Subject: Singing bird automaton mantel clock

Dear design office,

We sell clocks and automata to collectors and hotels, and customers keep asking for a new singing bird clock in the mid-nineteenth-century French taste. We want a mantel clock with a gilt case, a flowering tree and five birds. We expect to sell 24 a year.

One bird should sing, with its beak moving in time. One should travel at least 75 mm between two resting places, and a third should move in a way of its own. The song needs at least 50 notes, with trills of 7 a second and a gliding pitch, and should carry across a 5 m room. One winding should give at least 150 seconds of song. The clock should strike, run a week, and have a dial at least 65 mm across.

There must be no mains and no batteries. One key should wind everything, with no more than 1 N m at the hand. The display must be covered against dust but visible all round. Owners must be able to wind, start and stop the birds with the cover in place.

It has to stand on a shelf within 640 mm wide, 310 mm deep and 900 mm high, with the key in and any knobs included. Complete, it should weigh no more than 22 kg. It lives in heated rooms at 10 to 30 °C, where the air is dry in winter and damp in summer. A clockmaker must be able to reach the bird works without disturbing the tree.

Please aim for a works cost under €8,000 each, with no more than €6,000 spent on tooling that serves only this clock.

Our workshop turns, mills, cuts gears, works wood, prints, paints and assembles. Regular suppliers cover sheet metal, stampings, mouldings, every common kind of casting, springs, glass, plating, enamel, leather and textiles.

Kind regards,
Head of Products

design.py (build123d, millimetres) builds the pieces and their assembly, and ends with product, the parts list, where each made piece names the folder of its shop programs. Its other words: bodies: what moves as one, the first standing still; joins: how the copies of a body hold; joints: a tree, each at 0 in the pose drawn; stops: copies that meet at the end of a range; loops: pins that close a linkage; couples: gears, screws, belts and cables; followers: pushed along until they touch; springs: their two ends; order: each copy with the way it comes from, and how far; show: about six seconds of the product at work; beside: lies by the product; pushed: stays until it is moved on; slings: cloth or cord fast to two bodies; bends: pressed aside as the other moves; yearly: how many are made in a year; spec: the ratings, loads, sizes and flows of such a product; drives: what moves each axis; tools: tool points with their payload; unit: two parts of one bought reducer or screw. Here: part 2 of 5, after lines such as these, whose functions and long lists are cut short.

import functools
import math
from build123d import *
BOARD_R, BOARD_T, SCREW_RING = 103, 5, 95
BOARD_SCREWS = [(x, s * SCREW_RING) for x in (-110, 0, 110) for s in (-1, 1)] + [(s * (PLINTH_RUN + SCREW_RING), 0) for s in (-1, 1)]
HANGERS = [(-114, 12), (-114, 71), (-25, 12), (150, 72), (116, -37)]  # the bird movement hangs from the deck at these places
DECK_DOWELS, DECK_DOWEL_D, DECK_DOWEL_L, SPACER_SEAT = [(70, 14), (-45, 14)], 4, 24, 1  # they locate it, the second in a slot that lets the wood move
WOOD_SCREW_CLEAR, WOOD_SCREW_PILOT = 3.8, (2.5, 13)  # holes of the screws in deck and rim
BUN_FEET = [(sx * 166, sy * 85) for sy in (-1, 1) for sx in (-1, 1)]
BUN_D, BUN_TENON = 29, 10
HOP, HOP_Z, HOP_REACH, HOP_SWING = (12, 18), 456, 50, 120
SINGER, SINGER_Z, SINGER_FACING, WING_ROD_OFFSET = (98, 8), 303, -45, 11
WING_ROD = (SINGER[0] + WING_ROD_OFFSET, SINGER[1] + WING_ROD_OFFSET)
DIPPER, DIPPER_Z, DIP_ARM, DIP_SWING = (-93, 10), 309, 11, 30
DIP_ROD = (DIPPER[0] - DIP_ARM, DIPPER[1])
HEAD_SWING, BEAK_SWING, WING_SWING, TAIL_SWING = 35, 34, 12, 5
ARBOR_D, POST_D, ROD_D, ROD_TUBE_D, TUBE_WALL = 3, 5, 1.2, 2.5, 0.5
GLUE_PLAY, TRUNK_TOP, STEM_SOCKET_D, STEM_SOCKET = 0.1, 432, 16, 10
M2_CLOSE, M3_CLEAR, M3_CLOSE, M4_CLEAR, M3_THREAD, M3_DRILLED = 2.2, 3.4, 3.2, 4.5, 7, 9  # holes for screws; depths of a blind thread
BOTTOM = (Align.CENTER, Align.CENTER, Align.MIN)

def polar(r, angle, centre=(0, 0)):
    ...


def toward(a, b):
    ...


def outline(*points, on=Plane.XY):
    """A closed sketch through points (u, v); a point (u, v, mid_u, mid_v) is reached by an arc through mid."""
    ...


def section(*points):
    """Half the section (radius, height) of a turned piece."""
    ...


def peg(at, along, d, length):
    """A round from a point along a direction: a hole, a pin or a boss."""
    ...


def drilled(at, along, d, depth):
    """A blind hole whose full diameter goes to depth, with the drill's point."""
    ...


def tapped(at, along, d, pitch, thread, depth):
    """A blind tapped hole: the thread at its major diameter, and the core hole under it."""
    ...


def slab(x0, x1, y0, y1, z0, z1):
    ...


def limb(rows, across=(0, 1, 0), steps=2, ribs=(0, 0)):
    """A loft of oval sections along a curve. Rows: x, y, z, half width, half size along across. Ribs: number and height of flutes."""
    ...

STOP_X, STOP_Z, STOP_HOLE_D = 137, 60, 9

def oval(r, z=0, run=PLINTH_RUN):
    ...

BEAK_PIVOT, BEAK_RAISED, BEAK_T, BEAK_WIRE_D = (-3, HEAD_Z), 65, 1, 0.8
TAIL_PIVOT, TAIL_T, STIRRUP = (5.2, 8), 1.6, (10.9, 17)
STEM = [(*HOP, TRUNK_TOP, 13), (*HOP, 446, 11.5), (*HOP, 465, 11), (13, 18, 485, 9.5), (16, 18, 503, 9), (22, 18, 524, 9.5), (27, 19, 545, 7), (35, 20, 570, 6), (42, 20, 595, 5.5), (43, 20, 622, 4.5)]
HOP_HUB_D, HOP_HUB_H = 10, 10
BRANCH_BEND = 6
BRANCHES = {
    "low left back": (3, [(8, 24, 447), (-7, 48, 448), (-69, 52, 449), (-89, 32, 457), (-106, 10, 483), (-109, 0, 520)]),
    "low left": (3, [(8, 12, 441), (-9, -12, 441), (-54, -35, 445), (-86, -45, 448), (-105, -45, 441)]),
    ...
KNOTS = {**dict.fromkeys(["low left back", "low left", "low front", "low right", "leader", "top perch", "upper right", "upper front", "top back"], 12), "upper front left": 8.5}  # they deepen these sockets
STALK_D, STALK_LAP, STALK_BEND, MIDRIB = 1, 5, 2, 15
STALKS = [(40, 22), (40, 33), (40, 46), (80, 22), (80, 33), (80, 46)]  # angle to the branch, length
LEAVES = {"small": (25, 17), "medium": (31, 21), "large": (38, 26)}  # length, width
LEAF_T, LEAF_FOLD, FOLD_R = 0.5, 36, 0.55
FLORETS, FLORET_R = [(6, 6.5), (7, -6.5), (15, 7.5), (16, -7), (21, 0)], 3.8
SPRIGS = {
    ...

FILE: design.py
    "left perch": [("blossom", 0, 21, 0, 90, 3, 260), ("large olive", 0, 29, 1, 90, 3, 305), ("medium pale", 1, 7, 1, 260, 2, 120), ("medium olive", 1, 19, 1, 30, 5, 310),
        ("medium brown", 1, 20, 0, 170, 0, 170), ("medium pale", 1, 47, 1, 30, 5, 315), ("small pale", 1, 51, 1, 180, 1, 175), ("medium brown", 2, 2, 0, 0, 2, 355),
        ("large olive", 2, 6, 0, 260, 4, 115), ("small pale", 2, 17, 1, 320, 3, 60), ("medium pale", 2, 18, 0, 300, 1, 45)],
    "middle left": [("small pale", 0, 33, 1, 170, 4, 310), ("medium olive", 1, 3, 0, 140, 5, 230), ("blossom", 1, 25, 0, 80, 0, 245), ("blossom", 1, 53, 1, 270, 0, 80),
        ("blossom", 3, 13, 1, 180, 0, 195), ("large olive", 3, 18, 0, 210, 0, 125), ("small olive", 3, 23, 1, 230, 0, 140)],
    "middle front": [("medium pale", 2, 8, 0, 220, 2, 140), ("blossom", 2, 31, 1, 70, 5, 305)],
    "upper left": [("large olive", 0, 19, 0, 310, 1, 40), ("medium pale", 0, 25, 1, 230, 0, 165), ("medium olive", 1, 13, 0, 10, 1, 165), ("medium pale", 1, 15, 0, 290, 5, 270),
        ("medium olive", 1, 27, 1, 330, 1, 200), ("large olive", 2, 9, 0, 280, 1, 170), ("medium olive", 2, 24, 1, 330, 5, 315), ("medium pale", 3, 12, 1, 260, 5, 200),
        ("large olive", 3, 22, 1, 40, 4, 275), ("medium olive", 4, 7, 0, 310, 3, 85), ("medium olive", 5, 10, 0, 110, 5, 295), ("small olive", 5, 21, 1, 190, 0, 175)],
    "leader": [("small pale", 1, 3, 0, 200, 4, 145), ("small pale", 2, 19, 0, 300, 0, 55), ("blossom", 2, 26, 1, 310, 0, 40), ("small pale", 2, 28, 1, 170, 1, 170),
        ("medium pale", 4, 15, 1, 20, 1, 140), ("medium pale", 4, 29, 1, 160, 5, 35)],
    "upper right": [("small pale", 1, 15, 1, 80, 1, 110), ("medium pale", 1, 21, 1, 20, 1, 145)],
    "upper front": [("small pale", 0, 23, 1, 70, 4, 35), ("medium olive", 1, 3, 0, 150, 3, 160), ("small pale", 1, 17, 0, 90, 3, 180), ("blossom", 1, 17, 0, 170, 3, 190),
        ("blossom", 2, 11, 0, 330, 1, 200), ("small olive", 2, 21, 1, 120, 5, 65), ("blossom", 2, 31, 1, 230, 3, 305)],
    "upper front left": [("medium brown", 0, 13, 0, 160, 5, 210), ("large olive", 0, 15, 1, 280, 2, 65), ("medium olive", 0, 17, 0, 40, 5, 190), ("small pale", 0, 27, 1, 230, 2, 55),
        ("small olive", 0, 35, 1, 100, 0, 275), ("small olive", 1, 14, 0, 150, 3, 245), ("blossom", 1, 22, 0, 200, 3, 160), ("medium pale", 1, 34, 1, 320, 2, 55),
        ("small pale", 2, 6, 0, 300, 0, 75), ("small pale", 2, 37, 1, 340, 1, 20)],
    "front right": [("small olive", 1, 8, 0, 220, 4, 230), ("small olive", 1, 16, 0, 300, 1, 200), ("small olive", 1, 19, 1, 250, 3, 325)],
    "low back": [("blossom", 0, 25, 1, 120, 4, 340), ("medium olive", 0, 25, 1, 330, 2, 5), ("medium olive", 0, 27, 0, 170, 4, 170), ("medium olive", 1, 26, 0, 270, 5, 130),
        ("medium olive", 2, 9, 1, 170, 0, 200)],
    "back left": [("medium pale", 1, 21, 0, 290, 1, 250)],
    "top back": [("medium pale", 0, 21, 0, 190, 5, 15), ("medium olive", 0, 27, 1, 80, 5, 340), ("medium olive", 1, 16, 1, 240, 2, 130), ("medium olive", 1, 28, 1, 210, 0, 125)],
    "front": [("medium pale", 0, 21, 1, 240, 0, 340), ("medium pale", 0, 35, 1, 0, 4, 15), ("small olive", 1, 17, 1, 100, 2, 75), ("medium pale", 1, 37, 1, 40, 3, 45),
        ("blossom", 1, 37, 1, 140, 4, 0), ("medium pale", 2, 6, 0, 280, 5, 270)],
}


def bent_path(points, radius):
    """Straights between the points, with a bend of this radius at each."""
    points, edges = [Vector(p) for p in points], []
    start = points[0]
    for a, b, c in zip(points, points[1:], points[2:]):
        u, v = (b - a).normalized(), (c - b).normalized()
        back = radius * math.tan(math.radians(u.get_angle(v)) / 2)
        edges += [Edge.make_line(start, b - u * back), Edge.make_tangent_arc(b - u * back, u, b + v * back)]
        start = b + v * back
    return Wire(edges + [Edge.make_line(start, points[-1])])


def bent_wire(points, d, radius):
    with BuildPart() as wire:
        with BuildSketch(Plane(origin=points[0], z_dir=Vector(points[1]) - Vector(points[0]))):
            Circle(d / 2)
        sweep(path=bent_path(points, radius))
    return wire.part


def socket_way(name):
    points = BRANCHES[name][1]
    return (Vector(points[1]) - Vector(points[0])).normalized()


def make_stem():
    with BuildPart() as stem:
        add(limb([(x, y, z, r, r) for x, y, z, r in STEM], ribs=(7, 0.07)))
        for name, depth in KNOTS.items():
            d, points = BRANCHES[name]
            add(Solid.make_cone(d / 2 + 2, d / 2 + 1.3, depth, Plane(origin=points[0], z_dir=socket_way(name))))
        add(peg((*HOP, TRUNK_TOP - STEM_SOCKET + 0.3), (0, 0, 1), STEM_SOCKET_D, STEM_SOCKET + 1))
        add(peg((*HOP, TRUNK_TOP - STEM_SOCKET), (0, 0, 1), HOP_HUB_D + 1, HOP_Z + 6.5 - TRUNK_TOP + STEM_SOCKET), mode=Mode.SUBTRACT)
        window = [polar(25, 158 + k * (HOP_SWING + 44) / 4, HOP) for k in range(5)]  # the hop arm swings in it
        extrude(outline(HOP, *window, on=Plane.XY.offset(HOP_Z)), 2.3, both=True, mode=Mode.SUBTRACT)
        add([peg(points[0], socket_way(name), d + 0.2, 15) for name, (d, points) in BRANCHES.items()], mode=Mode.SUBTRACT)
    return stem.part


def make_branch(name):
    d, points = BRANCHES[name]
    return bent_wire(points, d, BRANCH_BEND)


def stalk_points(kind):
    angle, length = STALKS[kind]
    z, x = polar(length, angle)
    return [(0, 0, -STALK_LAP - 1), (0, 0, 0), (x, 0, z)]


def make_stalk(kind):
    return bent_wire(stalk_points(kind), STALK_D, STALK_BEND)


def leaf_blank(size):
    length, width = LEAVES[size]
    upper = [(0, 0), (0.1 * length, 0.28 * width), (0.42 * length, 0.5 * width), (0.75 * length, 0.34 * width), (length, 0)]
    return Face(Wire([Edge.make_spline(upper), Edge.make_spline([(x, -y) for x, y in upper])]))


def blossom_blank():
    with BuildSketch() as blank:
        with Locations((10, 0)):
            Rectangle(20, 2)
        for x, y in FLORETS:
            SlotCenterPoint((x - 1, y / 2), (x, y), 1.4)
            first = math.degrees(math.atan2(-y, -2))
            add(outline(*[(*polar(0.68 * FLORET_R, first + 72 * k + 36, (x, y)), *polar(FLORET_R, first + 72 * k, (x, y))) for k in range(5)]))
    return blank.sketch.face()


def creased(blank):
    """Cloth pressed hot to a vee along x, round the stalk that is its midrib."""
    half = LEAF_FOLD / 2
    rims = [[(polar(r, -90 + s * half), polar(20, 90 - s * (90 - half), polar(r, -90 + s * half))) for s in (-1, 1)] for r in (FOLD_R, FOLD_R + LEAF_T)]
    (a, far_a), (b, far_b) = rims[0]
    (c, far_c), (d, far_d) = rims[1]
    with BuildPart() as cloth:
        extrude(outline(far_a, a, (*b, 0, -FOLD_R), far_b, far_d, d, (*c, 0, -FOLD_R - LEAF_T), far_c, on=Plane.YZ.offset(-2)), 45, dir=(1, 0, 0))
        extrude(blank, 10, both=True, mode=Mode.INTERSECT)
    return cloth.part


def make_leaf(size):
    return creased(leaf_blank(size))


def make_blossom():
    return creased(blossom_blank())


def on_branch(name, straight, along):
    """A plane on the branch's centre line, with z along it."""
    a, b = (Vector(p) for p in BRANCHES[name][1][straight:straight + 2])
    way = (b - a).normalized()
    return Plane(origin=a + way * along, x_dir=way.cross(Vector(0, 0, 1)), z_dir=way)


def sprig_places(name, straight, along, outward, round_it, kind, roll):
    """Where a stalk is soldered along its branch, and where its leaf sits."""
    angle, length = STALKS[kind]
    stalk = on_branch(name, straight, along).location * Rot(0 if outward else 180, 0, 0) * Rot(0, 0, round_it) * Pos((BRANCHES[name][0] + STALK_D) / 2 + 0.01, 0, 0)
    return stalk, stalk * Rot(0, angle - 90, 0) * Pos(length - MIDRIB, 0, 0) * Rot(roll, 0, 0)


def perch_place(name):
    """A bird sits near the end of the branch, along it."""
    a, b = (Vector(p) for p in BRANCHES[name][1][-2:])
    way = (b - a).normalized()
    return Plane(origin=b - way * 6, x_dir=way, z_dir=way.cross(Vector(0, 0, 1)).cross(way)).location


# ---------------------------------------------------------------- bird movement
# Places across the arbors are (y, z). Wheels, cams, levers and frames are drawn in that plane, with their own z along the product's x.

PLATE_T, FRAME_T, TENON, BED_Z, UPPER_Z = 2, 5, 8, 21, 88
BED_TOP, UPPER_TOP = BED_Z + PLATE_T, UPPER_Z + PLATE_T
RUN_PLAY, END_PLAY, BACKLASH, BORE_LEAD, COLLAR_BORE = 0.04, 0.5, 0.06, 0.3, ARBOR_D + 0.05
PIN_D, PIN_SEAT_D, PIN_HOLE_D = 2.5, 2.48, 2.6  # a dowel, the hole that it is pressed into, and one that turns on it

# Train: module, teeth of the wheel, teeth of the pinion, shift of the pinion
WINDING, FIRST, SECOND, THIRD, SECTOR = (0.7, 56, 14, 0.3), (0.7, 96, 24, 0), (0.5, 112, 14, 0.3), (0.5, 100, 16, 0.3), (0.5, 192, 24, 0)
WORM_M, WORM_STARTS, WORM_TEETH, WORM_PITCH_D = 0.8, 2, 34, 4.4  # steep enough for the wheel to drive it at a friction of 0.3
WORM_HELIX = math.degrees(math.asin(WORM_STARTS * WORM_M / WORM_PITCH_D))
WORM_LEAD = math.pi * WORM_PITCH_D * math.tan(math.radians(WORM_HELIX))
WORM_WHEEL_R = WORM_M * WORM_TEETH / 2 / math.cos(math.radians(WORM_HELIX))


def centres(pair):
    return pair[0] * (pair[1] + pair[2]) / 2


TO_KEY, TO_CAMS, TO_THIRD, TO_CRANK = -10, -30, 180, 120
BARREL = (0, 74)
KEY = polar(centres(WINDING), TO_KEY, BARREL)
CAMS = polar(centres(FIRST), TO_CAMS, BARREL)
THIRD_AT = polar(centres(SECOND), TO_THIRD, CAMS)
CRANK = polar(centres(THIRD), TO_CRANK, THIRD_AT)
FLY = (140.5, CRANK[0] - WORM_WHEEL_R - WORM_PITCH_D / 2)
BARREL_FRAME_X, RIGHT_FRAME_X, LEFT_FRAME_X, END_FRAME_X = 205, 157, 115, -125
# For each frame: its left faces, and y of its tenons, of the screws from below and of those from above
FRAMES = {"barrel": ([BARREL_FRAME_X], [4], [-17, 25], []), "train": ([RIGHT_FRAME_X, LEFT_FRAME_X], [-6, 42], [-22, 58], [-22, 58]), "end": ([END_FRAME_X], [36], [22, 50], [36])}
STEADY_Y, STEADY_L, STEADY_DEPTH = -15, 8, 5.5  # a steady pin in each train frame locates the upper plate, and so the worm
STEADY_PINS = [(x + FRAME_T / 2, STEADY_Y) for x in FRAMES["train"][0]]
PILLARS, PILLAR_D = [(STOP_X, 46), (STOP_X, 66), (-70, 14), (2, 72)], 8
BARREL_X, BARREL_L, BARREL_D, BARREL_BORE, BARREL_END, LID_D, LID_T = 163, 32, 62, 58, 2.5, 59.5, 3.5
LID_X, SPRING_X = BARREL_X + BARREL_L - BARREL_END, BARREL_X + BARREL_L / 2
CORE_D, JOURNAL_D, PIVOT_D, WHEEL_SQUARE, SQUARE, SQUARE_END, SQUARE_PLAY = 14, 10, 8, 8, 5.5, 217, 0.1
KEY_SQUARE, KEY_X, WINDER_END, WINDING_BUSH_D, WINDING_BUSH_L, WINDING_JOURNAL = 3.5, 215, 221.5, 9, 8, 6  # the square is that of the clock's arbors, so one key winds all three springs
SPRING_W, SPRING_T, SPRING_HALF_TURNS, INNER_HOOK, OUTER_HOOK = 25, 0.6, 36, 70, 160
RATCHET_X, RATCHET_TEETH, RATCHET_R, RATCHET_ROOT, LEVER_T, LINK_T = BARREL_FRAME_X + FRAME_T + 0.1, 18, 13, 10.5, 3, 2
RATCHET_SQUARE, CLICK_HOLE_D, CLICK_BOSS_R, CLICK, CLICK_BACK = SQUARE + SQUARE_PLAY, 6.1, 5.5, (-16, 52), -22.5
SHAFT_D, SHAFT_FROM, SHAFT_TO, FLAT_R, HUB_D, HUB_L, CAM_T = 6, -126, 176, 2.5, 14, 7, 3
CAM_PINION_X, CAM_WHEEL_X, THIRD_WHEEL_X, CRANK_X, CRANK_ARBOR_X = 162.1, 152, 121.5, 100, 109
TRAIN_ARBOR_D, THIRD_PIVOT, CRANK_PIVOT = 5.5, 3, 4
CRANK_R, CRANK_DISC_R, CRANK_T, CRANK_SCREW_Z = 2, 6, LEFT_FRAME_X - 0.1 - CRANK_X, 11.7
SHOULDER_D, SHOULDER_M, PIVOT_SCREW_D, PIVOT_SCREW_M, SHOULDER_PLAY = 6, 4, 5, 3, 0.2
WORM_FROM, WORM_TO, FLY_PIVOT, END_PLATE_T, END_PLATE_W, END_PLATE_SCREW = 72, 84, 2, 1, 7, 7
FLY_FROM, FLY_TO, FLY_PIPE_D, FLY_FLAT, FLY_CLIP_Z = 30, 58, 7, 2.4, 24.4
VANE_FROM, VANE_TO, VANE_ROOT, VANE_TIP, VANE_T = 26, 57, -1, 14.2, 0.5
FLY_CLIP, WINDING_CLIP, CLIP_PLAY = (2.3, 6, 0.6), (5, 11, 0.7), 0.05  # DIN 6799: groove, outside, thickness

# Followers
FOLLOWER_T, FORK_W, FORK_DEEP, FORK_FOOT, FORK_PIN, FORK_L, FORK_LUG, FORK_LUG_H = 4, 8, 12, 6, 11, 15, 2, 1.8
FORK_SLOT = FOLLOWER_T + 0.1
CAM_R, WING_CAM_R, NOSE_R = 21, 14.5, 0.4
ROD_PIVOT, ARM_Z, ARM_H, PAD_Z = (72, UPPER_Z - FORK_PIN), 79, 3, 84
ROD_TAPPET_Y, WING_TAPPET_Y = 9, 17.5
ROD_TAPPETS = [(SINGER[0], ROD_TAPPET_Y), (WING_ROD[0], WING_TAPPET_Y), (DIP_ROD[0], ROD_TAPPET_Y)]  # they are set from below, with the birds in place
WHISTLE_X, WHISTLE_Z, PITCH_X, PISTON_STROKE, VALVE_LIFT = 22, 79, 33, 15, 1
PITCH_PIVOT, VALVE_PIVOT, PITCH_R, PITCH_BACK, VALVE_BACK = (64, BED_TOP + FORK_PIN), (13, BED_TOP + FORK_PIN), 18.5, 72, 1
PITCH_NOSE, VALVE_NOSE = (CAMS[0] + PITCH_R + NOSE_R, CAMS[1]), (CAMS[0] - CAM_R - NOSE_R, CAMS[1])
FINGER_D, FINGER_L, FINGER_REACH, HOP_CAM_R, STAR_CAM_R = PIN_D, 32, 25, 15.5, 20
SECTOR_Z, SECTOR_T, SECTOR_H, SECTOR_SPAN = UPPER_TOP + 0.5, 2, 6.2, 13
SECTOR_RATIO = SECTOR[1] / SECTOR[2]
LEAF_W, LEAF_SPRING_T, LEAF_H, LEAF_FOOT, LEAF_HOLE, LEAF_BEND, LEAF_PRELOAD, LEAF_REACH = 6, 0.3, 40, 11, 7, 1.2, 10, 12
STOP_D, STOP_TRAVEL, STOP_TIP, STOP_FLAT, KNOB_Y, KNOB_STEM = 4, 6, -16.5, 0.6, 79.5, 58.5
STOP_PIN_Z = STOP_Z + STOP_FLAT + 0.1 + PIN_D / 2


def sector_pivot(pinion, cam_r):
    y = CAMS[0] + cam_r + FINGER_D / 2
    return pinion[0] - math.sqrt(centres(SECTOR) ** 2 - (y - pinion[1]) ** 2), y


HOP_SECTOR, HEAD_SECTOR = sector_pivot(HOP, HOP_CAM_R), sector_pivot(SINGER, STAR_CAM_R)
# Sectors: pivot, the pinion that each turns, and how many teeth it stands off the middle
SECTORS = [(HOP_SECTOR, HOP, 4), (HEAD_SECTOR, SINGER, 0)]
SECTOR_TURNS = [toward(pivot, pinion) + 180 + off * 360 / SECTOR[1] for pivot, pinion, off in SECTORS]
# Cams: x of the track, and the turn that sets its 0 degrees under its follower
CAM_PLACES = {"Dip cam-1": (DIP_ROD[0], 90), "Hop cam-1": (HOP_SECTOR[0] - FINGER_REACH, 0), "Note cam-1": (WHISTLE_X, 180), "Pitch cam-1": (PITCH_X, 0),
              "Star cam-1": (HEAD_SECTOR[0] - FINGER_REACH, 0), "Note cam-2": (SINGER[0], 90), "Wing cam-1": (WING_ROD[0], 90)}
ROD_FORKS = [(x, ROD_PIVOT[0]) for x, _ in ROD_TAPPETS]
STANDING_FORKS = [(PITCH_X, PITCH_PIVOT[0]), (WHISTLE_X, VALVE_PIVOT[0])]
# Leaf springs: x and y of the working face, and the turn from facing -y
LEAF_SPRINGS = [(HEAD_SECTOR[0] - LEAF_REACH, HEAD_SECTOR[1] + FINGER_D / 2, 0), (PITCH_X, PITCH_BACK, 0),
                (RATCHET_X + LEAF_W / 2, CLICK_BACK, 180), (STOP_X + STOP_D / 2, 22, -90), (HOP_SECTOR[0] - LEAF_REACH, HOP_SECTOR[1] + FINGER_D / 2, 0)]
LEAF_SCREWS = [polar(LEAF_HOLE, 90 + turn, (x, y)) for x, y, turn in LEAF_SPRINGS]

# Bellows and whistle
BELLOWS_X, BELLOWS_W, BELLOWS_TIP, CHAMBER, THIN_BOARD, PUMP_T, SKIN_T, SKIN_LAP, SKIN_FOLD, BOARD_CORNER = 65, 56, 8, 10, 6, 9, 0.5, 3, 6, 2
SPINE_X0, SPINE_X1, SPINE_FRONT, SPINE_BACK, SPINE_TOP, GROOVE = 10, 100, -72, -60, 86, 2.5
PUMP_Z = BED_TOP + THIN_BOARD + CHAMBER
MIDDLE_Z = PUMP_Z + PUMP_T + CHAMBER
LID_Z = MIDDLE_Z + THIN_BOARD + CHAMBER
PUMP_PIN = (CRANK[0], PUMP_Z + PUMP_T / 2)
LINK_L = math.dist(PUMP_PIN, polar(CRANK_R, 0, CRANK))
INLET_X, OUTLET_X, PORT_Z, PORT_D, FLAP = 73, 52, (PUMP_Z - CHAMBER / 2, MIDDLE_Z - CHAMBER / 2), 5.5, (16, 8)
CHEST, CHEST_T, CHEST_DEPTH, CHEST_WALL = (12, 66, 25, 78), 11, 8, 4
SPINE_SCREWS = [(x, (SPINE_FRONT + SPINE_BACK) / 2) for x in (32, 88)]
WHISTLE_D, WHISTLE_BORE, WHISTLE_L, WHISTLE_SEAT, FIPPLE_L, MOUTH_L, LIP_ANGLE, WINDWAY = 8, 7, 55, 4.5, 10, 1, 30, 2.9
WHISTLE_Y = SPINE_BACK - WHISTLE_SEAT
PISTON_Y, PISTON_L, PISTON_WIRE_D, PISTON_WIRE_BEND, STEM_D, PALLET_D = -35, 8, 1.5, 3, 2, 9
NOTCH, NOTCH_R = [WHISTLE_Z - PITCH_PIVOT[1] + up for up in (-1.2, 1.9)], 1  # in the pitch lever, from its pivot
TAPPET_L, TAPPET_DEPTH, STEM_THREAD = 4, 2.4, 5  # a cap nut on the stem is set to just clear the valve lever, and locked
SPILL, SPILL_D, SPILL_FLAP, SPILL_WEIGHT = (15, -38), 10, (16, 26), (14, 2.5)  # the weighted flap lets off the surplus wind at 4 mbar
RESERVOIR_SPRING_T, RESERVOIR_SPRING_W, RESERVOIR_SPRING_DROP, RESERVOIR_SPRING_BEND = 0.5, 8, 7, 2  # the lid floats on this leaf when the spill opens


def gear(m, teeth, shift=0, helix=0):
    """Involute teeth of 20 degrees, one of them centred on +x."""
    mt = m / math.cos(math.radians(helix))
    pressure = math.atan(math.tan(math.radians(20)) * mt / m)
    r = mt * teeth / 2
    base, tip, root = r * math.cos(pressure), r + m * (1 + shift), r - m * (1.25 - shift)
    involute = lambda a: math.tan(a) - a
    half = lambda at: math.degrees((math.pi * mt / 2 + 2 * shift * m * math.tan(pressure) - BACKLASH) / (2 * r) + involute(pressure) - involute(math.acos(min(base / at, 1))))
    start = max(base, root)
    middle, points = (start + tip) / 2, []
    for k in range(teeth):
        a = 360 * k / teeth
        points += [polar(root, a - half(start)), polar(start, a - half(start)), (*polar(tip, a - half(tip)), *polar(middle, a - half(middle))),
                   polar(tip, a + half(tip)), (*polar(start, a + half(start)), *polar(middle, a + half(middle))), polar(root, a + half(start))]
    return outline(*points)


def in_mesh(turn, teeth, mate_teeth, toward):
    """The turn of the mate that lies toward that angle from a gear with this turn."""
    return toward + 180 + 180 / mate_teeth - (turn - toward) * teeth / mate_teeth


def bored(d, z0, z1, lead=BORE_LEAD):
    """A bore with a lead-in at each mouth."""
    return Solid.revolve(section((0, z0), (d / 2 + lead, z0), (d / 2, z0 + lead), (d / 2, z1 - lead), (d / 2 + lead, z1), (0, z1)), 360, Axis.Z)


def stepped(*steps, lead=0.2, shoulders=0):
    """The section of an arbor from (diameter, from, to), with a lead-in at each end, and another at its shoulders."""
    points = []
    for k, (d, z0, z1) in enumerate(steps):
        low = lead if k == 0 else shoulders * (d > steps[k - 1][0])
        high = lead if k == len(steps) - 1 else shoulders * (d > steps[k + 1][0])
        points += dict.fromkeys([(d / 2 - low, z0), (d / 2, z0 + low), (d / 2, z1 - high), (d / 2 - high, z1)])
    return [(0, steps[0][1]), *points, (0, steps[-1][2])]


def set_screw_hole(z):
    return peg((0, 0, z), (1, 0, 0), 3, 11)


SEAT_D, SEAT_PILOT, CONE_TIP_D, CONE_SCREW_L = 2.4, 1, 0.75, 5


def cone_seat(r, turn, z):
    """The seat of a cone-point screw in a round of radius r: it clocks and locates a hub."""
    plane = Plane(origin=(*polar(r, turn), z), x_dir=(0, 0, 1), z_dir=(*polar(-1, turn), 0))
    return plane * Solid.revolve(section((0, -0.5), (SEAT_D / 2 + 0.5, -0.5), (SEAT_PILOT / 2, (SEAT_D - SEAT_PILOT) / 2), (SEAT_PILOT / 2, SEAT_D / 2), (0, SEAT_D / 2 + 0.3 * SEAT_PILOT)), 360, Axis.Z)


def squared(size, z0, z1):
    """What is milled away to leave a square on an arbor."""
    return slab(-10, 10, -10, 10, z0, z1) - slab(-size / 2, size / 2, -size / 2, size / 2, z0, z1)


def frame_screws(which):
    return [(x + FRAME_T / 2, y) for frame in FRAMES.values() for x in frame[0] for y in frame[which]]


def fork_mortises(forks):
    return [((x, y + s * (FORK_DEEP - FORK_LUG) / 2), FORK_W + 0.15, FORK_LUG + 0.15) for x, y in forks for s in (-1, 1)]


END_PLATE_SCREWS = [(FLY[0] + s * END_PLATE_SCREW, FLY[1]) for s in (-1, 1)]
# Holes in the plates: place, diameter, and whether it is cut, drilled, reamed or tapped
BED_HOLES = ([(at, M3_CLEAR, "cut") for at in frame_screws(2) + PILLARS + STANDING_FORKS + SPINE_SCREWS] + [(at, 2, "tap") for at in LEAF_SCREWS + END_PLATE_SCREWS]
             + [(at, 8.5, "cut") for at in HANGERS] + [(at, 7, "cut") for at in ROD_TAPPETS[1:]]  # ways for screwdriver and box spanner
             + [(HOP_SECTOR, 3, "ream"), (HEAD_SECTOR, 3, "ream"), (FLY, FLY_PIVOT, "ream")])
UPPER_HOLES = ([(at, M3_CLEAR, "cut") for at in frame_screws(3) + PILLARS + ROD_FORKS] + [(HOP_SECTOR, 4, "ream"), (HEAD_SECTOR, 4, "ream"), (FLY, FLY_PIVOT, "ream")]
               + [(at, ARBOR_D + 0.1, "ream") for at in (HOP, SINGER)] + [(at, PIN_HOLE_D, "ream") for at in STEADY_PINS] + [(DECK_DOWELS[0], DECK_DOWEL_D + 0.1, "ream")]
               + [(at, ROD_TUBE_D, "drill") for at in (WING_ROD, DIP_ROD)] + [(at, WOOD_SCREW_CLEAR, "cut") for at in HANGERS])
FRAME_HOLES = {"barrel": [(BARREL, PIVOT_D, "ream"), (KEY, WINDING_BUSH_D, "ream"), (CLICK, SHOULDER_M, "tap")], "end": [(CAMS, SHAFT_D, "ream")],
               "train": [(BARREL, PIVOT_D, "ream"), (CAMS, SHAFT_D, "ream"), (THIRD_AT, THIRD_PIVOT, "ream"), (CRANK, CRANK_PIVOT, "ream")]}


def pierced_plate(corners, windows, holes, mortises):
    with BuildPart() as plate:
        with BuildSketch() as blank:
            add(outline(*corners))
            fillet(blank.vertices(), 5)
            for x0, x1, y0, y1 in windows:
                with Locations(((x0 + x1) / 2, (y0 + y1) / 2)):
                    RectangleRounded(x1 - x0, y1 - y0, 3, mode=Mode.SUBTRACT)
            for at, *size in mortises:
                with Locations(at):
                    Rectangle(*size, mode=Mode.SUBTRACT)
            for at, d, _ in holes:
                with Locations(at):
                    Circle(d / 2, mode=Mode.SUBTRACT)
        extrude(amount=PLATE_T)
        add([bored(d, 0, PLATE_T).translate((*at, 0)) for at, d, how in holes if how == "ream"], mode=Mode.SUBTRACT)
    return plate.part


def make_bedplate():
    corners = [(-135, 2), (-10, 2), (-10, -78), (165, -78), (218, -36), (218, 36), (165, 80), (141, 84.5), (-135, 84.5)]
    mortises = [(at, FRAME_T + 0.2, TENON + 0.2) for at in frame_screws(1)] + fork_mortises(STANDING_FORKS)
    return pierced_plate(corners, [(-112, -56, 32, 62), (-18, 10, 14, 60), (42, 102, -48, 44)], BED_HOLES, mortises)


def make_upper_plate():
    corners = [(-130, 2), (108, 2), (108, -44), (124, -44), (136, -34), (162.5, -34), (162.5, 81), (-130, 81)]
    mortises = [(DECK_DOWELS[1], DECK_DOWEL_D + 2, DECK_DOWEL_D + 0.15)] + fork_mortises(ROD_FORKS)
    return pierced_plate(corners, [(-112, -44, 24, 62), (20, 64, 14, 68), (126, 152, -22.5, 39)], UPPER_HOLES, mortises)


def frame(kind, corners, window):
    _, tenons, below, above = FRAMES[kind]
    with BuildPart() as plate:
        with BuildSketch():
            add(outline(*corners))
            with Locations([(y, BED_TOP) for y in tenons]):
                Rectangle(TENON, 2 * PLATE_T - 0.4)
            for y0, y1, z0, z1 in window:
                with Locations(((y0 + y1) / 2, (z0 + z1) / 2)):
                    RectangleRounded(y1 - y0, z1 - z0, 4, mode=Mode.SUBTRACT)
            for at, d, _ in FRAME_HOLES[kind]:
                with Locations(at):
                    Circle(d / 2, mode=Mode.SUBTRACT)
        extrude(amount=FRAME_T)
        add([bored(d, 0, FRAME_T).translate((*at, 0)) for at, d, how in FRAME_HOLES[kind] if how == "ream"], mode=Mode.SUBTRACT)
        add([tapped((y, BED_TOP, FRAME_T / 2), (0, 1, 0), 3, 0.5, M3_THREAD, M3_DRILLED) for y in below] + [tapped((y, UPPER_Z, FRAME_T / 2), (0, -1, 0), 3, 0.5, M3_THREAD, M3_DRILLED) for y in above], mode=Mode.SUBTRACT)
        if kind == "train":
            add(drilled((STEADY_Y, UPPER_Z, FRAME_T / 2), (0, -1, 0), PIN_SEAT_D, STEADY_DEPTH + 1), mode=Mode.SUBTRACT)
    return plate.part


def make_barrel_frame():
    (y, z), r = KEY, WINDING_BUSH_D
    return frame("barrel", [(-24, BED_TOP), (y + r, BED_TOP), (y + r, z), (*polar(r, 70, KEY), *polar(r, 35, KEY)), polar(11.7, 70, BARREL), (*polar(11.7, 160, BARREL), *polar(11.7, 115, BARREL)), (-24, 45)], [(-6, 22, 35, 57)])


def make_train_frame():
    return frame("train", [(-28, BED_TOP), (64, BED_TOP), (64, UPPER_Z), (-28, UPPER_Z)], [(-14, 50, 30, 44), (12, 50, 63, 81), (-21, -5, 50, 66)])


def make_end_frame():
    return frame("end", [(16, BED_TOP), (56, BED_TOP), (56, 36), (45, 56), (42, UPPER_Z), (30, UPPER_Z), (27, 56), (16, 36)], [])


PILLAR_SECTION, STOP_GUIDE_D = stepped((PILLAR_D, 0, UPPER_Z - BED_TOP), lead=0.3), STOP_D + 0.2


def make_pillar():
    height = UPPER_Z - BED_TOP
    with BuildPart() as pillar:
        revolve(section(*PILLAR_SECTION))
        add([tapped((0, 0, z), (0, 0, way), 3, 0.5, M3_THREAD, M3_DRILLED) for z, way in ((0, 1), (height, -1))], mode=Mode.SUBTRACT)
        add(peg((0, -5, STOP_Z - BED_TOP), (0, 1, 0), STOP_GUIDE_D, 10), mode=Mode.SUBTRACT)
        add(peg((-5, 0, STOP_PIN_Z - BED_TOP), (1, 0, 0), PIN_SEAT_D, 10), mode=Mode.SUBTRACT)
    return pillar.part


SOUND_HOLES = [(-20 - 22 * k, -45) for k in range(5)]
BOARD_SINK = 6.2


def make_bottom_board():
    with BuildPart() as board:
        extrude(oval(BOARD_R), BOARD_T)
        sunk = Solid.revolve(section((0, 0), (BOARD_SINK / 2, 0), (M3_CLEAR / 2, (BOARD_SINK - M3_CLEAR) / 2), (M3_CLEAR / 2, BOARD_T), (0, BOARD_T)), 360, Axis.Z)
        add([sunk.translate((*at, 0)) for at in BOARD_SCREWS], mode=Mode.SUBTRACT)
        add([peg((*at, 0), (0, 0, 1), BUN_TENON, BOARD_T) for at in BUN_FEET + SOUND_HOLES], mode=Mode.SUBTRACT)
    return board.part


# Sections (radius, height) of the turned blanks
BARREL_WHEEL_R, BARREL_WHEEL_T, RATCHET_PIN_D = FIRST[0] * (FIRST[1] + 2) / 2, 5, 2
BARREL_SECTION = [(JOURNAL_D / 2, 0), (BARREL_WHEEL_R, 0), (BARREL_WHEEL_R, BARREL_WHEEL_T), (BARREL_D / 2, BARREL_WHEEL_T), (BARREL_D / 2, BARREL_L), (LID_D / 2, BARREL_L), (LID_D / 2, BARREL_L - BARREL_END),
                  (BARREL_BORE / 2, BARREL_L - BARREL_END), (BARREL_BORE / 2, BARREL_END), (JOURNAL_D / 2, BARREL_END)]
# The spring's hooks are headed studs, which stand on z = 0: the arbor's is pressed in, the barrel's is riveted through its wall
HOOK_D, HOOK_NECK_D, HOOK_NECK, HOOK_HEAD_D, HOOK_HEAD, HOOK_DEPTH, HOOK_RIVET_D = 2.5, 3, 0.75, 4.5, 0.7, 4, 3.5
OUTER_HOOK_R = math.sqrt(BARREL_BORE ** 2 - HOOK_NECK_D ** 2) / 2
HOOK_GRIP = BARREL_D / 2 - OUTER_HOOK_R


def hook_section(d, depth):
    return stepped((d, -depth, 0), (HOOK_NECK_D, 0, HOOK_NECK), (HOOK_HEAD_D, HOOK_NECK, HOOK_NECK + HOOK_HEAD), lead=BORE_LEAD)


SPRING_HOOK_SECTION, RIVET_SHANK_D = hook_section(HOOK_D + 0.02, HOOK_DEPTH - 0.5), HOOK_D - 0.04


def make_spring_hook():
    return revolved(SPRING_HOOK_SECTION)


def make_barrel_hook():
    with BuildPart() as hook:
        revolve(section(*hook_section(RIVET_SHANK_D, HOOK_GRIP)))
        with Locations((0, 0, -HOOK_GRIP)):
            Cone(HOOK_RIVET_D / 2, RIVET_SHANK_D / 2, (HOOK_RIVET_D - RIVET_SHANK_D) / 2, align=BOTTOM)
    return hook.part


def make_barrel():
    with BuildPart() as barrel:
        revolve(section(*BARREL_SECTION))
        with BuildSketch():
            Circle(BARREL_WHEEL_R + 1)
            add(gear(*FIRST[:2]), mode=Mode.SUBTRACT)
        extrude(amount=BARREL_WHEEL_T, mode=Mode.SUBTRACT)
        with Locations(Plane(origin=(*polar(BARREL_D / 2, OUTER_HOOK), BARREL_L / 2), z_dir=(*polar(1, OUTER_HOOK), 0))):
            CounterSinkHole(HOOK_D / 2, HOOK_RIVET_D / 2, depth=3, counter_sink_angle=90)
    return barrel.part


# Geneva stopwork: a finger on the arbor moves a cross on the lid one arm a turn, until its convex arm ends the run.
# It locks just before the spring comes tight, and leaves four turns in use, from 2.7 down to 1.6 N m
STOP_TURNS, CROSS_AT, CROSS_R, CROSS_SLOT, CROSS_ROOT, CROSS_PLAY, CROSS_HOLE_D = 4, 19, 10.5, 4, 8.5, 0.15, PIVOT_SCREW_D + 0.1
STOP_DISC_R, STOP_FINGER_W, STOP_FINGER_R, STOP_NOTCH_X, STOP_NOTCH_W = 9.5, 2.5, 10.5, 9, 4
STOP_FINGER_X = LID_X + LID_T + 0.15
WINDING_X, WINDING_W = BARREL_FRAME_X - 4.7, 4.5
LID_PRESS = 0.09
LID_SECTION = [(JOURNAL_D / 2, 0), (LID_D / 2 - 0.3, 0), ((LID_D + LID_PRESS) / 2, 0.4), ((LID_D + LID_PRESS) / 2, LID_T), (JOURNAL_D / 2, LID_T)]


def make_barrel_lid():
    with BuildPart() as lid:
        revolve(section(*LID_SECTION))
        add(peg((-CROSS_AT, 0, 0), (0, 0, 1), PIVOT_SCREW_M, LID_T), mode=Mode.SUBTRACT)
    return lid.part


def make_stop_finger():
    with BuildPart() as finger:
        with BuildSketch():
            Circle(STOP_DISC_R)
            with Locations([(STOP_NOTCH_X + 3, s * (STOP_FINGER_W + STOP_NOTCH_W) / 2) for s in (-1, 1)]):
                SlotCenterToCenter(6, STOP_NOTCH_W, mode=Mode.SUBTRACT)
            with Locations((STOP_FINGER_R / 2, 0)):
                SlotCenterToCenter(STOP_FINGER_R, STOP_FINGER_W)
            Rectangle(WHEEL_SQUARE + SQUARE_PLAY, WHEEL_SQUARE + SQUARE_PLAY, mode=Mode.SUBTRACT)
        extrude(amount=LINK_T)
    return finger.part


def make_stop_cross():
    arms = STOP_TURNS + 1
    with BuildPart() as cross:
        with BuildSketch():
            Circle(CROSS_R)
            with PolarLocations(CROSS_ROOT + 3, arms, 180 / arms):
                SlotCenterToCenter(6, CROSS_SLOT, mode=Mode.SUBTRACT)
            with Locations([polar(CROSS_AT, 360 * (k - 1) / arms) for k in range(STOP_TURNS)]):
                Circle(STOP_DISC_R + CROSS_PLAY, mode=Mode.SUBTRACT)
            Circle(CROSS_HOLE_D / 2, mode=Mode.SUBTRACT)
        extrude(amount=LINK_T)
    return cross.part


CORE_FROM, CORE_TO = BARREL_X + BARREL_END + 0.15, BARREL_X + BARREL_L - BARREL_END - 0.15
JOURNAL_FROM, JOURNAL_TO = RIGHT_FRAME_X + FRAME_T + END_PLAY, BARREL_FRAME_X - 0.2  # the barrel frame locates the arbor, between shoulder and ratchet wheel
BARREL_ARBOR_SECTION = stepped((PIVOT_D - RUN_PLAY, RIGHT_FRAME_X, JOURNAL_FROM), (JOURNAL_D - RUN_PLAY, JOURNAL_FROM, CORE_FROM), (CORE_D, CORE_FROM, CORE_TO),
                               (JOURNAL_D - RUN_PLAY, CORE_TO, JOURNAL_TO), (PIVOT_D - RUN_PLAY, JOURNAL_TO, SQUARE_END), lead=0.4, shoulders=BORE_LEAD)
RATCHET_PIN_X = RATCHET_X + LEVER_T + RATCHET_PIN_D / 2 + 0.1


def make_barrel_arbor():
    with BuildPart() as arbor:
        revolve(section(*BARREL_ARBOR_SECTION))
        add([squared(WHEEL_SQUARE, STOP_FINGER_X, JOURNAL_TO), squared(SQUARE, RATCHET_X, SQUARE_END)], mode=Mode.SUBTRACT)
        add(drilled((*polar(CORE_D / 2, INNER_HOOK), SPRING_X), (*polar(-1, INNER_HOOK), 0), HOOK_D, HOOK_DEPTH), mode=Mode.SUBTRACT)
        add(peg((-5, 0, RATCHET_PIN_X), (1, 0, 0), RATCHET_PIN_D, 10), mode=Mode.SUBTRACT)
    return arbor.part


def spring_eye(r, angle, way):
    """A keyhole in the coil that starts at radius r: the hook's head passes its wide end, and the pull draws the narrow end under the head."""
    with BuildPart() as eye:
        with BuildSketch(Plane(origin=(0, 0, 0), x_dir=(*polar(way, angle + 90), 0), z_dir=(*polar(1, angle), 0))):
            with Locations((HOOK_NECK_D / 2, 0)):
                SlotCenterToCenter(HOOK_NECK_D, HOOK_NECK_D + 0.1)
            with Locations((HOOK_NECK_D + 0.5, 0)):
                Circle(HOOK_HEAD_D / 2 + 0.2)
        extrude(amount=BARREL_D)
        revolve(section((r - 0.1, -5), (r + SPRING_T + 0.1, -5), (r + SPRING_T + 0.1, 5), (r - 0.1, 5)), mode=Mode.INTERSECT)
    return eye.part


def make_mainspring():
    """Half rounds about two centres; the first and the last turn stand off for the hooks' heads."""
    wide = 1.5 * SPRING_T
    close = (BARREL_BORE / 2 - SPRING_T - CORE_D / 2 - 4 * wide) / (SPRING_HALF_TURNS - 4)
    steps = [wide] * 2 + [close] * (SPRING_HALF_TURNS - 4) + [wide] * 2

    def face(r0):
        return [(steps[k - 1] * (k % 2), r0 + sum(steps[:k]), 1 - 2 * (k % 2)) for k in range(SPRING_HALF_TURNS + 1)]

    inner = [(c - s * r, 0, c, s * r) for c, r, s in face(CORE_D / 2)]
    outer = [(c + s * r, 0, c, s * r) for c, r, s in face(CORE_D / 2 + SPRING_T)[::-1]]
    with BuildPart() as spring:
        extrude(outline((CORE_D / 2, 0), *inner, (-BARREL_BORE / 2, 0), *outer), SPRING_W / 2, both=True)
        add([spring_eye(CORE_D / 2, INNER_HOOK, 1), spring_eye(BARREL_BORE / 2 - SPRING_T, OUTER_HOOK, -1)], mode=Mode.SUBTRACT)
    return spring.part


def make_ratchet():
    pitch = 360 / RATCHET_TEETH
    with BuildPart() as ratchet:
        with BuildSketch() as teeth:
            add(outline(*[polar(r, pitch * k) for k in range(RATCHET_TEETH) for r in (RATCHET_R, RATCHET_ROOT)]))
            fillet([v for v in teeth.vertices() if math.hypot(v.X, v.Y) < RATCHET_ROOT + 0.1], 0.76)
            Rectangle(RATCHET_SQUARE, RATCHET_SQUARE, mode=Mode.SUBTRACT)
        extrude(amount=LEVER_T)
    return ratchet.part

def lever(pivot, hole, *points, inside=(), t=FOLLOWER_T):
    """A flat lever through points (y, z) in the movement, drawn about its pivot; the corners numbered in inside are rounded for the cutter."""
    points = [tuple(v - pivot[k % 2] for k, v in enumerate(p)) for p in points]
    with BuildPart() as plate:
        with BuildSketch() as blank:
            add(outline(*points))
            if inside:
                fillet([v for v in blank.vertices() if any(math.dist((v.X, v.Y), points[k][:2]) < 0.01 for k in inside)], 1.6)
            Circle(hole / 2, mode=Mode.SUBTRACT)
        extrude(amount=t / 2, both=True)
    return plate.part


def make_click():
    """The tooth bears on its flat end, inside the line to its pivot, and so draws it in."""
    (y, z), tip, r = CLICK, (-11.85, BARREL[1] - 0.82), 0.8
    return lever(CLICK, CLICK_HOLE_D, (y - CLICK_BOSS_R, z), (y + CLICK_BOSS_R, z, y, z - CLICK_BOSS_R), (-13.1, 67), polar(r, -19, tip), (*polar(r, 90, tip), *polar(r, 30, tip)), (-13.5, tip[1] + r),
                 (CLICK_BACK + 0.5, 63), (CLICK_BACK + 0.5, 57, CLICK_BACK, 60), inside=(2,), t=LEVER_T)


def rod_nose(cam_r):
    return CAMS[0], CAMS[1] + cam_r + NOSE_R


def rod_lever(cam_r, tappet_y):
    (y, z), (ny, nz), top = ROD_PIVOT, rod_nose(cam_r), ARM_Z + ARM_H
    with BuildPart() as arm:
        add(lever(ROD_PIVOT, PIN_HOLE_D, (y, z - 4), (y, z + 4, y + 4, z), (ny, top + 2), (25, top), (tappet_y - 3, top), (tappet_y - 3, ARM_Z), (ny - 2.5, ARM_Z),
                  (ny - NOSE_R, nz), (ny + NOSE_R, nz, ny, nz - NOSE_R), (ny + 2.5, ARM_Z), (y - 14, z), inside=(6, 9)))
        add(peg((tappet_y - y, ARM_Z - z, 0), (0, 1, 0), 2, ARM_H), mode=Mode.SUBTRACT)
    return arm.part


def make_rod_lever():
    return rod_lever(CAM_R, ROD_TAPPET_Y)


def make_wing_lever():
    return rod_lever(WING_CAM_R, WING_TAPPET_Y)


PAD_D, PAD_T, PAD_NECK, ROD_TAPPET_L, WATCH_SQUARE = 7, 1, (1.5, 1), 10.5, (1.4, 2.5)
ROD_TAPPET_SECTION = stepped((2, -ROD_TAPPET_L, -PAD_T - PAD_NECK[1]), (PAD_NECK[0], -PAD_T - PAD_NECK[1], -PAD_T), (PAD_D, -PAD_T, 0))


def make_rod_tappet():
    """The push rod stands on its pad; its foot is squared for a watch key."""
    with BuildPart() as tappet:
        revolve(section(*ROD_TAPPET_SECTION))
        add(squared(WATCH_SQUARE[0], -ROD_TAPPET_L, WATCH_SQUARE[1] - ROD_TAPPET_L), mode=Mode.SUBTRACT)
    return tappet.part


def make_pitch_lever():
    """The hook of the piston's wire lies in a notch in its back, and so can't swing off."""
    (y, z), (ny, nz), top = PITCH_PIVOT, PITCH_NOSE, WHISTLE_Z + 1
    with BuildPart() as arm:
        add(lever(PITCH_PIVOT, PIN_HOLE_D, (y - 4, z), (y + 4, z, y, z - 4), (y + 5, nz - 6), (y + 5, nz + 6, PITCH_BACK, nz), (y + 3, top), (y - 3, top, y, top + 3),
                  (y - 1, nz + 3), (ny, nz + NOSE_R), (ny, nz - NOSE_R, ny - NOSE_R, nz), (y - 1, nz - 3), inside=(2, 3, 6, 9)))
        with BuildSketch():
            with Locations((-PISTON_WIRE_D / 2, NOTCH[0])):
                RectangleRounded(8, NOTCH[1] - NOTCH[0], NOTCH_R, align=Align.MIN)
        extrude(amount=FOLLOWER_T, both=True, mode=Mode.SUBTRACT)
    return arm.part


def make_valve_lever():
    (y, z), (ny, nz) = VALVE_PIVOT, VALVE_NOSE
    return lever(VALVE_PIVOT, PIN_HOLE_D, (y - 4, z), (y + 4, z, y, z - 4), (ny - 5, nz - 3), (ny, nz - NOSE_R), (ny, nz + NOSE_R, ny + NOSE_R, nz), (VALVE_BACK + 3, nz + 3),
                 (VALVE_BACK + 3, nz - 3, VALVE_BACK, nz), inside=(2, 6))


def make_link():
    with BuildPart() as link:
        extrude(outline((0, 4.5), (0, -4.5, -4.5, 0), (LINK_L, -3), (LINK_L, 3, LINK_L + 3, 0)), LINK_T / 2, both=True)
        add([peg((0, 0, -2), (0, 0, 1), PIVOT_SCREW_D, 4), peg((LINK_L, 0, -2), (0, 0, 1), PIN_HOLE_D, 4)], mode=Mode.SUBTRACT)
    return link.part


def make_fork():
    """Two lugs in the plate's mortises keep it square to the cam shaft."""
    with BuildPart() as fork:
        with Locations((0, 0, -FORK_LUG_H)):
            Box(FORK_W, FORK_DEEP, FORK_L + FORK_LUG_H, align=BOTTOM)
            Box(FORK_W, FORK_DEEP - 2 * FORK_LUG, FORK_LUG_H, align=BOTTOM, mode=Mode.SUBTRACT)
        add(slab(-FORK_SLOT / 2, FORK_SLOT / 2, -FORK_DEEP, FORK_DEEP, FORK_FOOT, FORK_L), mode=Mode.SUBTRACT)
        add([peg((0, 0, 0), (0, 0, 1), 3, FORK_FOOT), peg((-5, 0, FORK_PIN), (1, 0, 0), PIN_SEAT_D, 10)], mode=Mode.SUBTRACT)
    return fork.part


# Shouldered screws: thread, its neck, shoulder and head, each as (diameter, length)
SHOULDERED = {"shoulder": ((SHOULDER_M, 5.1), (3, 1.1), (SHOULDER_D - RUN_PLAY, LEVER_T + SHOULDER_PLAY), (9, 2)),
              "pivot": ((PIVOT_SCREW_M, 3.4), (2.3, 1), (PIVOT_SCREW_D - RUN_PLAY, LINK_T + SHOULDER_PLAY), (8, 1.4))}
SCREW_SLOT = (1, 0.9)


def shouldered_section(name):
    (m, thread_l), (neck_d, neck_l), (d, length), (head_d, head_t) = SHOULDERED[name]
    return stepped((m, -thread_l, -neck_l), (neck_d, -neck_l, 0), (d, 0, length), (head_d, length, length + head_t), lead=0.4)


def shouldered_screw(name):
    points = shouldered_section(name)
    with BuildPart() as screw:
        revolve(section(*points))
        add(slab(-5, 5, -SCREW_SLOT[0] / 2, SCREW_SLOT[0] / 2, points[-1][1] - SCREW_SLOT[1], points[-1][1]), mode=Mode.SUBTRACT)
    return screw.part


def make_shoulder_screw():
    return shouldered_screw("shoulder")


def make_pivot_screw():
    return shouldered_screw("pivot")


CAM_TURN, CAM_SCREW_Z = in_mesh(0, *FIRST[1:3], TO_CAMS) % (360 / FIRST[2]) + 90, -(CAM_T + HUB_L) / 2
CAM_SEATS = [((SHAFT_D - RUN_PLAY) / 2, turn - CAM_TURN, x + CAM_SCREW_Z) for x, turn in CAM_PLACES.values()]
SHAFT_SECTION = stepped((SHAFT_D - RUN_PLAY, SHAFT_FROM, SHAFT_TO), lead=0.3)
SHAFT_FLATS = [(CAM_WHEEL_X - HUB_L, CAM_WHEEL_X), (SHAFT_TO - HUB_L, SHAFT_TO)]


def make_cam_shaft():
    with BuildPart() as shaft:
        revolve(section(*SHAFT_SECTION))
        add([slab(FLAT_R, 5, -5, 5, z0, z1) for z0, z1 in SHAFT_FLATS] + [cone_seat(*seat) for seat in CAM_SEATS], mode=Mode.SUBTRACT)
    return shaft.part


# Wheels: module, teeth, shift, helix; bore; toothed width; hub and collar as (diameter, from, to); height of the set screw; lightening holes
WHEELS = {"winding wheel": ((*WINDING[:2], -WINDING[3], 0), WHEEL_SQUARE, WINDING_W, [(HUB_D, STOP_FINGER_X + LINK_T - WINDING_X, 0)], None, None),
          "cam pinion": ((FIRST[0], FIRST[2], 0, 0), SHAFT_D, 6.9, [(HUB_D, 6.9, 13.9)], 10.4, None),
          "cam wheel": ((*SECOND[:2], -SECOND[3], 0), SHAFT_D, 3, [(HUB_D, -HUB_L, 0), (10, 3, 4.9)], -HUB_L / 2, (17, 12)),
          "third wheel": ((*THIRD[:2], -THIRD[3], 0), TRAIN_ARBOR_D, 2.5, [(12, 2.5, 8.5)], 5.5, (15, 10)),
          "worm wheel": ((WORM_M, WORM_TEETH, 0, WORM_HELIX), TRAIN_ARBOR_D, 2, [(12, 2, 10)], 7, None),
          "upright pinion": ((SECTOR[0], SECTOR[2], 0, 0), COLLAR_BORE, 5.5, [(6, -0.5, 0)], None, None)}


def wheel_blank(name):
    """The section that is turned before the teeth are cut."""
    (m, teeth, shift, helix), bore, width, hubs, _, _ = WHEELS[name]
    steps = sorted([(m * (teeth / math.cos(math.radians(helix)) + 2 + 2 * shift), 0, width), *hubs], key=lambda step: step[1])
    return [(bore / 2, steps[0][1]), *((d / 2, z) for d, *ends in steps for z in ends), (bore / 2, steps[-1][2])]


def wheel(name):
    teeth, bore, width, hubs, screw, holes = WHEELS[name]
    with BuildPart() as part:
        if teeth[3]:
            twist = math.degrees(width * math.tan(math.radians(teeth[3])) / WORM_WHEEL_R)
            add(Solid.extrude_linear_with_rotation(gear(*teeth).rotate(Axis.Z, -twist / 2), (0, 0, 0), (0, 0, width), twist))
        else:
            extrude(gear(*teeth), width)
        add([peg((0, 0, z0), (0, 0, 1), d, z1 - z0) for d, z0, z1 in hubs])
        add(bored(bore, min(0, hubs[0][1]), max(width, hubs[-1][2])), mode=Mode.SUBTRACT)
        if screw:
            add(set_screw_hole(screw), mode=Mode.SUBTRACT)
        if holes:
            add([peg((*polar(holes[0], 30 + 60 * k), 0), (0, 0, 1), holes[1], width) for k in range(6)], mode=Mode.SUBTRACT)
    return part.part


def make_winding_wheel():
    with BuildPart() as part:
        add(wheel("winding wheel"))
        Box(WHEEL_SQUARE + SQUARE_PLAY, WHEEL_SQUARE + SQUARE_PLAY, 20, mode=Mode.SUBTRACT)
    return part.part


def make_cam_pinion():
    return wheel("cam pinion")


def make_cam_wheel():
    return wheel("cam wheel")


def make_third_wheel():
    return wheel("third wheel")


def make_worm_wheel():
    return wheel("worm wheel")


def make_upright_pinion():
    return wheel("upright pinion")


BAY_FROM, BAY_TO = LEFT_FRAME_X + FRAME_T + END_PLAY / 2, RIGHT_FRAME_X - END_PLAY / 2
WINDING_GROOVE = [BARREL_FRAME_X + WINDING_BUSH_L + 0.1 + along for along in (0, WINDING_CLIP[2] + CLIP_PLAY)]
# Arbors with their pinion cut on them: pair, the pinion's ends, and the steps with the pinion at its tip diameter
PINION_ARBORS = {"third": (SECOND, (151, 156), [(THIRD_PIVOT - RUN_PLAY, LEFT_FRAME_X, BAY_FROM), (TRAIN_ARBOR_D - 0.02, BAY_FROM, 151), (8.3, 151, 156), (5, 156, BAY_TO), (THIRD_PIVOT - RUN_PLAY, BAY_TO, RIGHT_FRAME_X + 4.5)]),
                 "crank": (THIRD, (120.6, 125.6), [(CRANK_PIVOT - RUN_PLAY, CRANK_ARBOR_X, BAY_FROM), (6, BAY_FROM, 120.6), (9.3, 120.6, 125.6), (TRAIN_ARBOR_D - 0.02, 125.6, BAY_TO), (CRANK_PIVOT - RUN_PLAY, BAY_TO, RIGHT_FRAME_X + 4.5)]),
                 "winding": (WINDING, (WINDING_X, WINDING_X + WINDING_W), [(11.6, WINDING_X, WINDING_X + WINDING_W), (WINDING_JOURNAL - 0.06, WINDING_X + WINDING_W, WINDING_GROOVE[0]),
                                                                           (WINDING_CLIP[0], *WINDING_GROOVE), (WINDING_JOURNAL - 0.06, WINDING_GROOVE[1], KEY_X), (4.7, KEY_X, WINDER_END)])}


def pinion_arbor(name):
    (m, _, teeth, shift), (z0, z1), steps = PINION_ARBORS[name]
    with BuildPart() as arbor:
        revolve(section(*stepped(*steps)))
        with BuildSketch(Plane.XY.offset(z0)):
            Circle(8)
            add(gear(m, teeth, shift), mode=Mode.SUBTRACT)
        extrude(amount=z1 - z0, mode=Mode.SUBTRACT)
    return arbor.part


def make_third_arbor():
    return pinion_arbor("third")


def make_crank_arbor():
    return pinion_arbor("crank")


def make_winding_pinion():
    with BuildPart() as pinion:
        add(pinion_arbor("winding"))
        add(squared(KEY_SQUARE, KEY_X, WINDER_END), mode=Mode.SUBTRACT)
    return pinion.part


def flanged_section(bore, d, length, flange_d, flange_t):
    """A bush whose flange stands on z = 0."""
    return [(bore / 2, -length), (d / 2 - 0.1, -length), (d / 2, 0.4 - length), (d / 2, 0), (flange_d / 2, 0), (flange_d / 2, flange_t), (bore / 2, flange_t)]


WINDING_BUSH_SECTION = flanged_section(WINDING_JOURNAL, WINDING_BUSH_D + 0.04, FRAME_T, 12, WINDING_BUSH_L - FRAME_T)


def make_winding_bush():
    return bush(WINDING_BUSH_SECTION)


CRANK_BORE, CRANK_THREAD = 6.3, (4.2, 5)
CRANK_SECTION = [(0, 0), (CRANK_DISC_R, 0), (CRANK_DISC_R, CRANK_T - 0.5), (3.5, CRANK_T - 0.5), (3.5, CRANK_T), (CRANK_PIVOT / 2 + BORE_LEAD, CRANK_T), (CRANK_PIVOT / 2, CRANK_T - BORE_LEAD),
                 (CRANK_PIVOT / 2, CRANK_T - CRANK_BORE), (0, CRANK_T - CRANK_BORE)]


def make_crank():
    with BuildPart() as crank:
        revolve(section(*CRANK_SECTION))
        add(drilled((0, 0, CRANK_T), (0, 0, -1), CRANK_PIVOT - 0.2, CRANK_BORE + 1), mode=Mode.SUBTRACT)
        add([set_screw_hole(CRANK_SCREW_Z), tapped((-CRANK_R, 0, 0), (0, 0, 1), PIVOT_SCREW_M, 0.5, *CRANK_THREAD)], mode=Mode.SUBTRACT)
    return crank.part


WORM_D, WORM_ROOT, WORM_FLANK, WORM_GROOVE, WORM_NECK_L, PIVOT_DOME, FLY_PIN = WORM_PITCH_D + 2 * WORM_M, WORM_PITCH_D - 2.5 * WORM_M, 21, 0.8, 4, 0.4, (2, 16)
WORM_NECK_D, FLY_GROOVE = WORM_ROOT - 0.1, (FLY_CLIP_Z, FLY_CLIP_Z + FLY_CLIP[2] + CLIP_PLAY)
WORM_START = CRANK[1]  # height of a groove on +x


def worm_section(stock=0):
    """Its thrust and weight run on the domed tip of the lower pivot; both shoulders stand clear of the plates."""
    pivot, seat, top = FLY_PIVOT - RUN_PLAY + stock, ARBOR_D - RUN_PLAY + stock, UPPER_Z - END_PLAY
    steps = stepped((pivot, BED_Z, BED_TOP + END_PLAY), (seat, BED_TOP + END_PLAY, FLY_GROOVE[0]), (FLY_CLIP[0], *FLY_GROOVE), (seat, FLY_GROOVE[1], FLY_TO), (WORM_D, FLY_TO, WORM_FROM - WORM_NECK_L),
                    (WORM_NECK_D, WORM_FROM - WORM_NECK_L, WORM_FROM), (WORM_D, WORM_FROM, WORM_TO), (WORM_NECK_D, WORM_TO, top), (pivot, top, UPPER_TOP))
    return [(0, BED_Z), (pivot / 2, BED_Z + PIVOT_DOME, pivot / 4, BED_Z + PIVOT_DOME / 4), *steps[3:]]


def make_worm():
    out = WORM_D / 2 + 0.2
    half = WORM_GROOVE / 2 + (out - WORM_ROOT / 2) * math.tan(math.radians(WORM_FLANK))
    turn = sweep(section((WORM_ROOT / 2, -WORM_GROOVE / 2), (out, -half), (out, half), (WORM_ROOT / 2, WORM_GROOVE / 2)), Edge.make_helix(WORM_LEAD, WORM_LEAD, WORM_PITCH_D / 2), is_frenet=True)
    with BuildPart() as thread:
        add(peg((0, 0, WORM_FROM), (0, 0, 1), WORM_D, WORM_TO - WORM_FROM))
        for k in range(-5, 4):
            add(turn.translate((0, 0, WORM_START + k * WORM_LEAD / WORM_STARTS)), mode=Mode.SUBTRACT)
    with BuildPart() as worm:
        revolve(section(*worm_section()))
        add([slab(-5, 5, -5, 5, WORM_FROM, WORM_TO), peg((-5, 0, STOP_Z), (1, 0, 0), FLY_PIN[0], 10)], mode=Mode.SUBTRACT)
        add(thread.part)
    return worm.part


def make_end_plate():
    with BuildPart() as plate:
        with BuildSketch():
            SlotCenterToCenter(2 * END_PLATE_SCREW, END_PLATE_W)
            with GridLocations(2 * END_PLATE_SCREW, 0, 2, 1):
                Circle(M2_CLOSE / 2, mode=Mode.SUBTRACT)
        extrude(amount=END_PLATE_T)
    return plate.part


FLY_PIPE_SECTION = [(ARBOR_D / 2, FLY_FROM), (FLY_PIPE_D / 2, FLY_FROM), (FLY_PIPE_D / 2, FLY_TO), (ARBOR_D / 2, FLY_TO)]
FLY_SPRING_D, FLY_SPRING_WIRE, FLY_SPRING_L = 4.2, 0.4, FLY_FROM - FLY_CLIP_Z - FLY_CLIP[2]


def make_fly_pipe():
    """A spring holds it friction-tight on the worm, so that it runs on when the stop catches. Each vane butts into a rebate."""
    with BuildPart() as pipe:
        add(bush(FLY_PIPE_SECTION))
        with BuildSketch(Plane.XY.offset(FLY_FROM)):
            with PolarLocations(0, 2), Locations((VANE_ROOT, -FLY_FLAT)):
                Rectangle(FLY_PIPE_D, FLY_PIPE_D, align=(Align.MIN, Align.MAX))
        extrude(amount=FLY_TO - FLY_FROM, mode=Mode.SUBTRACT)
    return pipe.part


def make_fly_spring():
    return revolved(ring_section(FLY_SPRING_D - 2 * FLY_SPRING_WIRE, FLY_SPRING_D, FLY_SPRING_L))


def make_fly_vane():
    with BuildPart() as vane:
        with BuildSketch():
            with Locations(((VANE_ROOT + VANE_TIP) / 2, 0)):
                RectangleRounded(VANE_TIP - VANE_ROOT, VANE_TO - VANE_FROM, 1.5)
        extrude(amount=VANE_T)
    return vane.part


def swung(point, pivot, angle):
    return polar(math.dist(point, pivot), math.degrees(math.atan2(point[1] - pivot[1], point[0] - pivot[0])) + angle, pivot)


def rod_lever_swing(y, lift):
    """Degrees that a rod lever rises to lift a rod at y."""
    return math.degrees(math.atan(lift / (ROD_PIVOT[0] - y)))


def rod_cam_r(cam_r, y, lift):
    return round(math.dist(swung(rod_nose(cam_r), ROD_PIVOT, -rod_lever_swing(y, lift)), CAMS) - NOSE_R, 2)


def finger_lift(angle):
    a = math.radians(angle)
    return round((FINGER_REACH - math.copysign(CAM_T / 2, angle)) * math.tan(a) - FINGER_D / 2 * (1 / math.cos(a) - 1), 2)


BEAK_LIFT = 2 * -BEAK_PIVOT[0] * math.tan(math.radians(BEAK_SWING / 2))
WING_LIFT = (WING_ROD_OFFSET * math.sqrt(2) - ROD_D / 2 - TAIL_PIVOT[0]) * math.tan(math.radians(TAIL_SWING))
DIP_LIFT = 2 * DIP_ARM * math.tan(math.radians(DIP_SWING / 2))
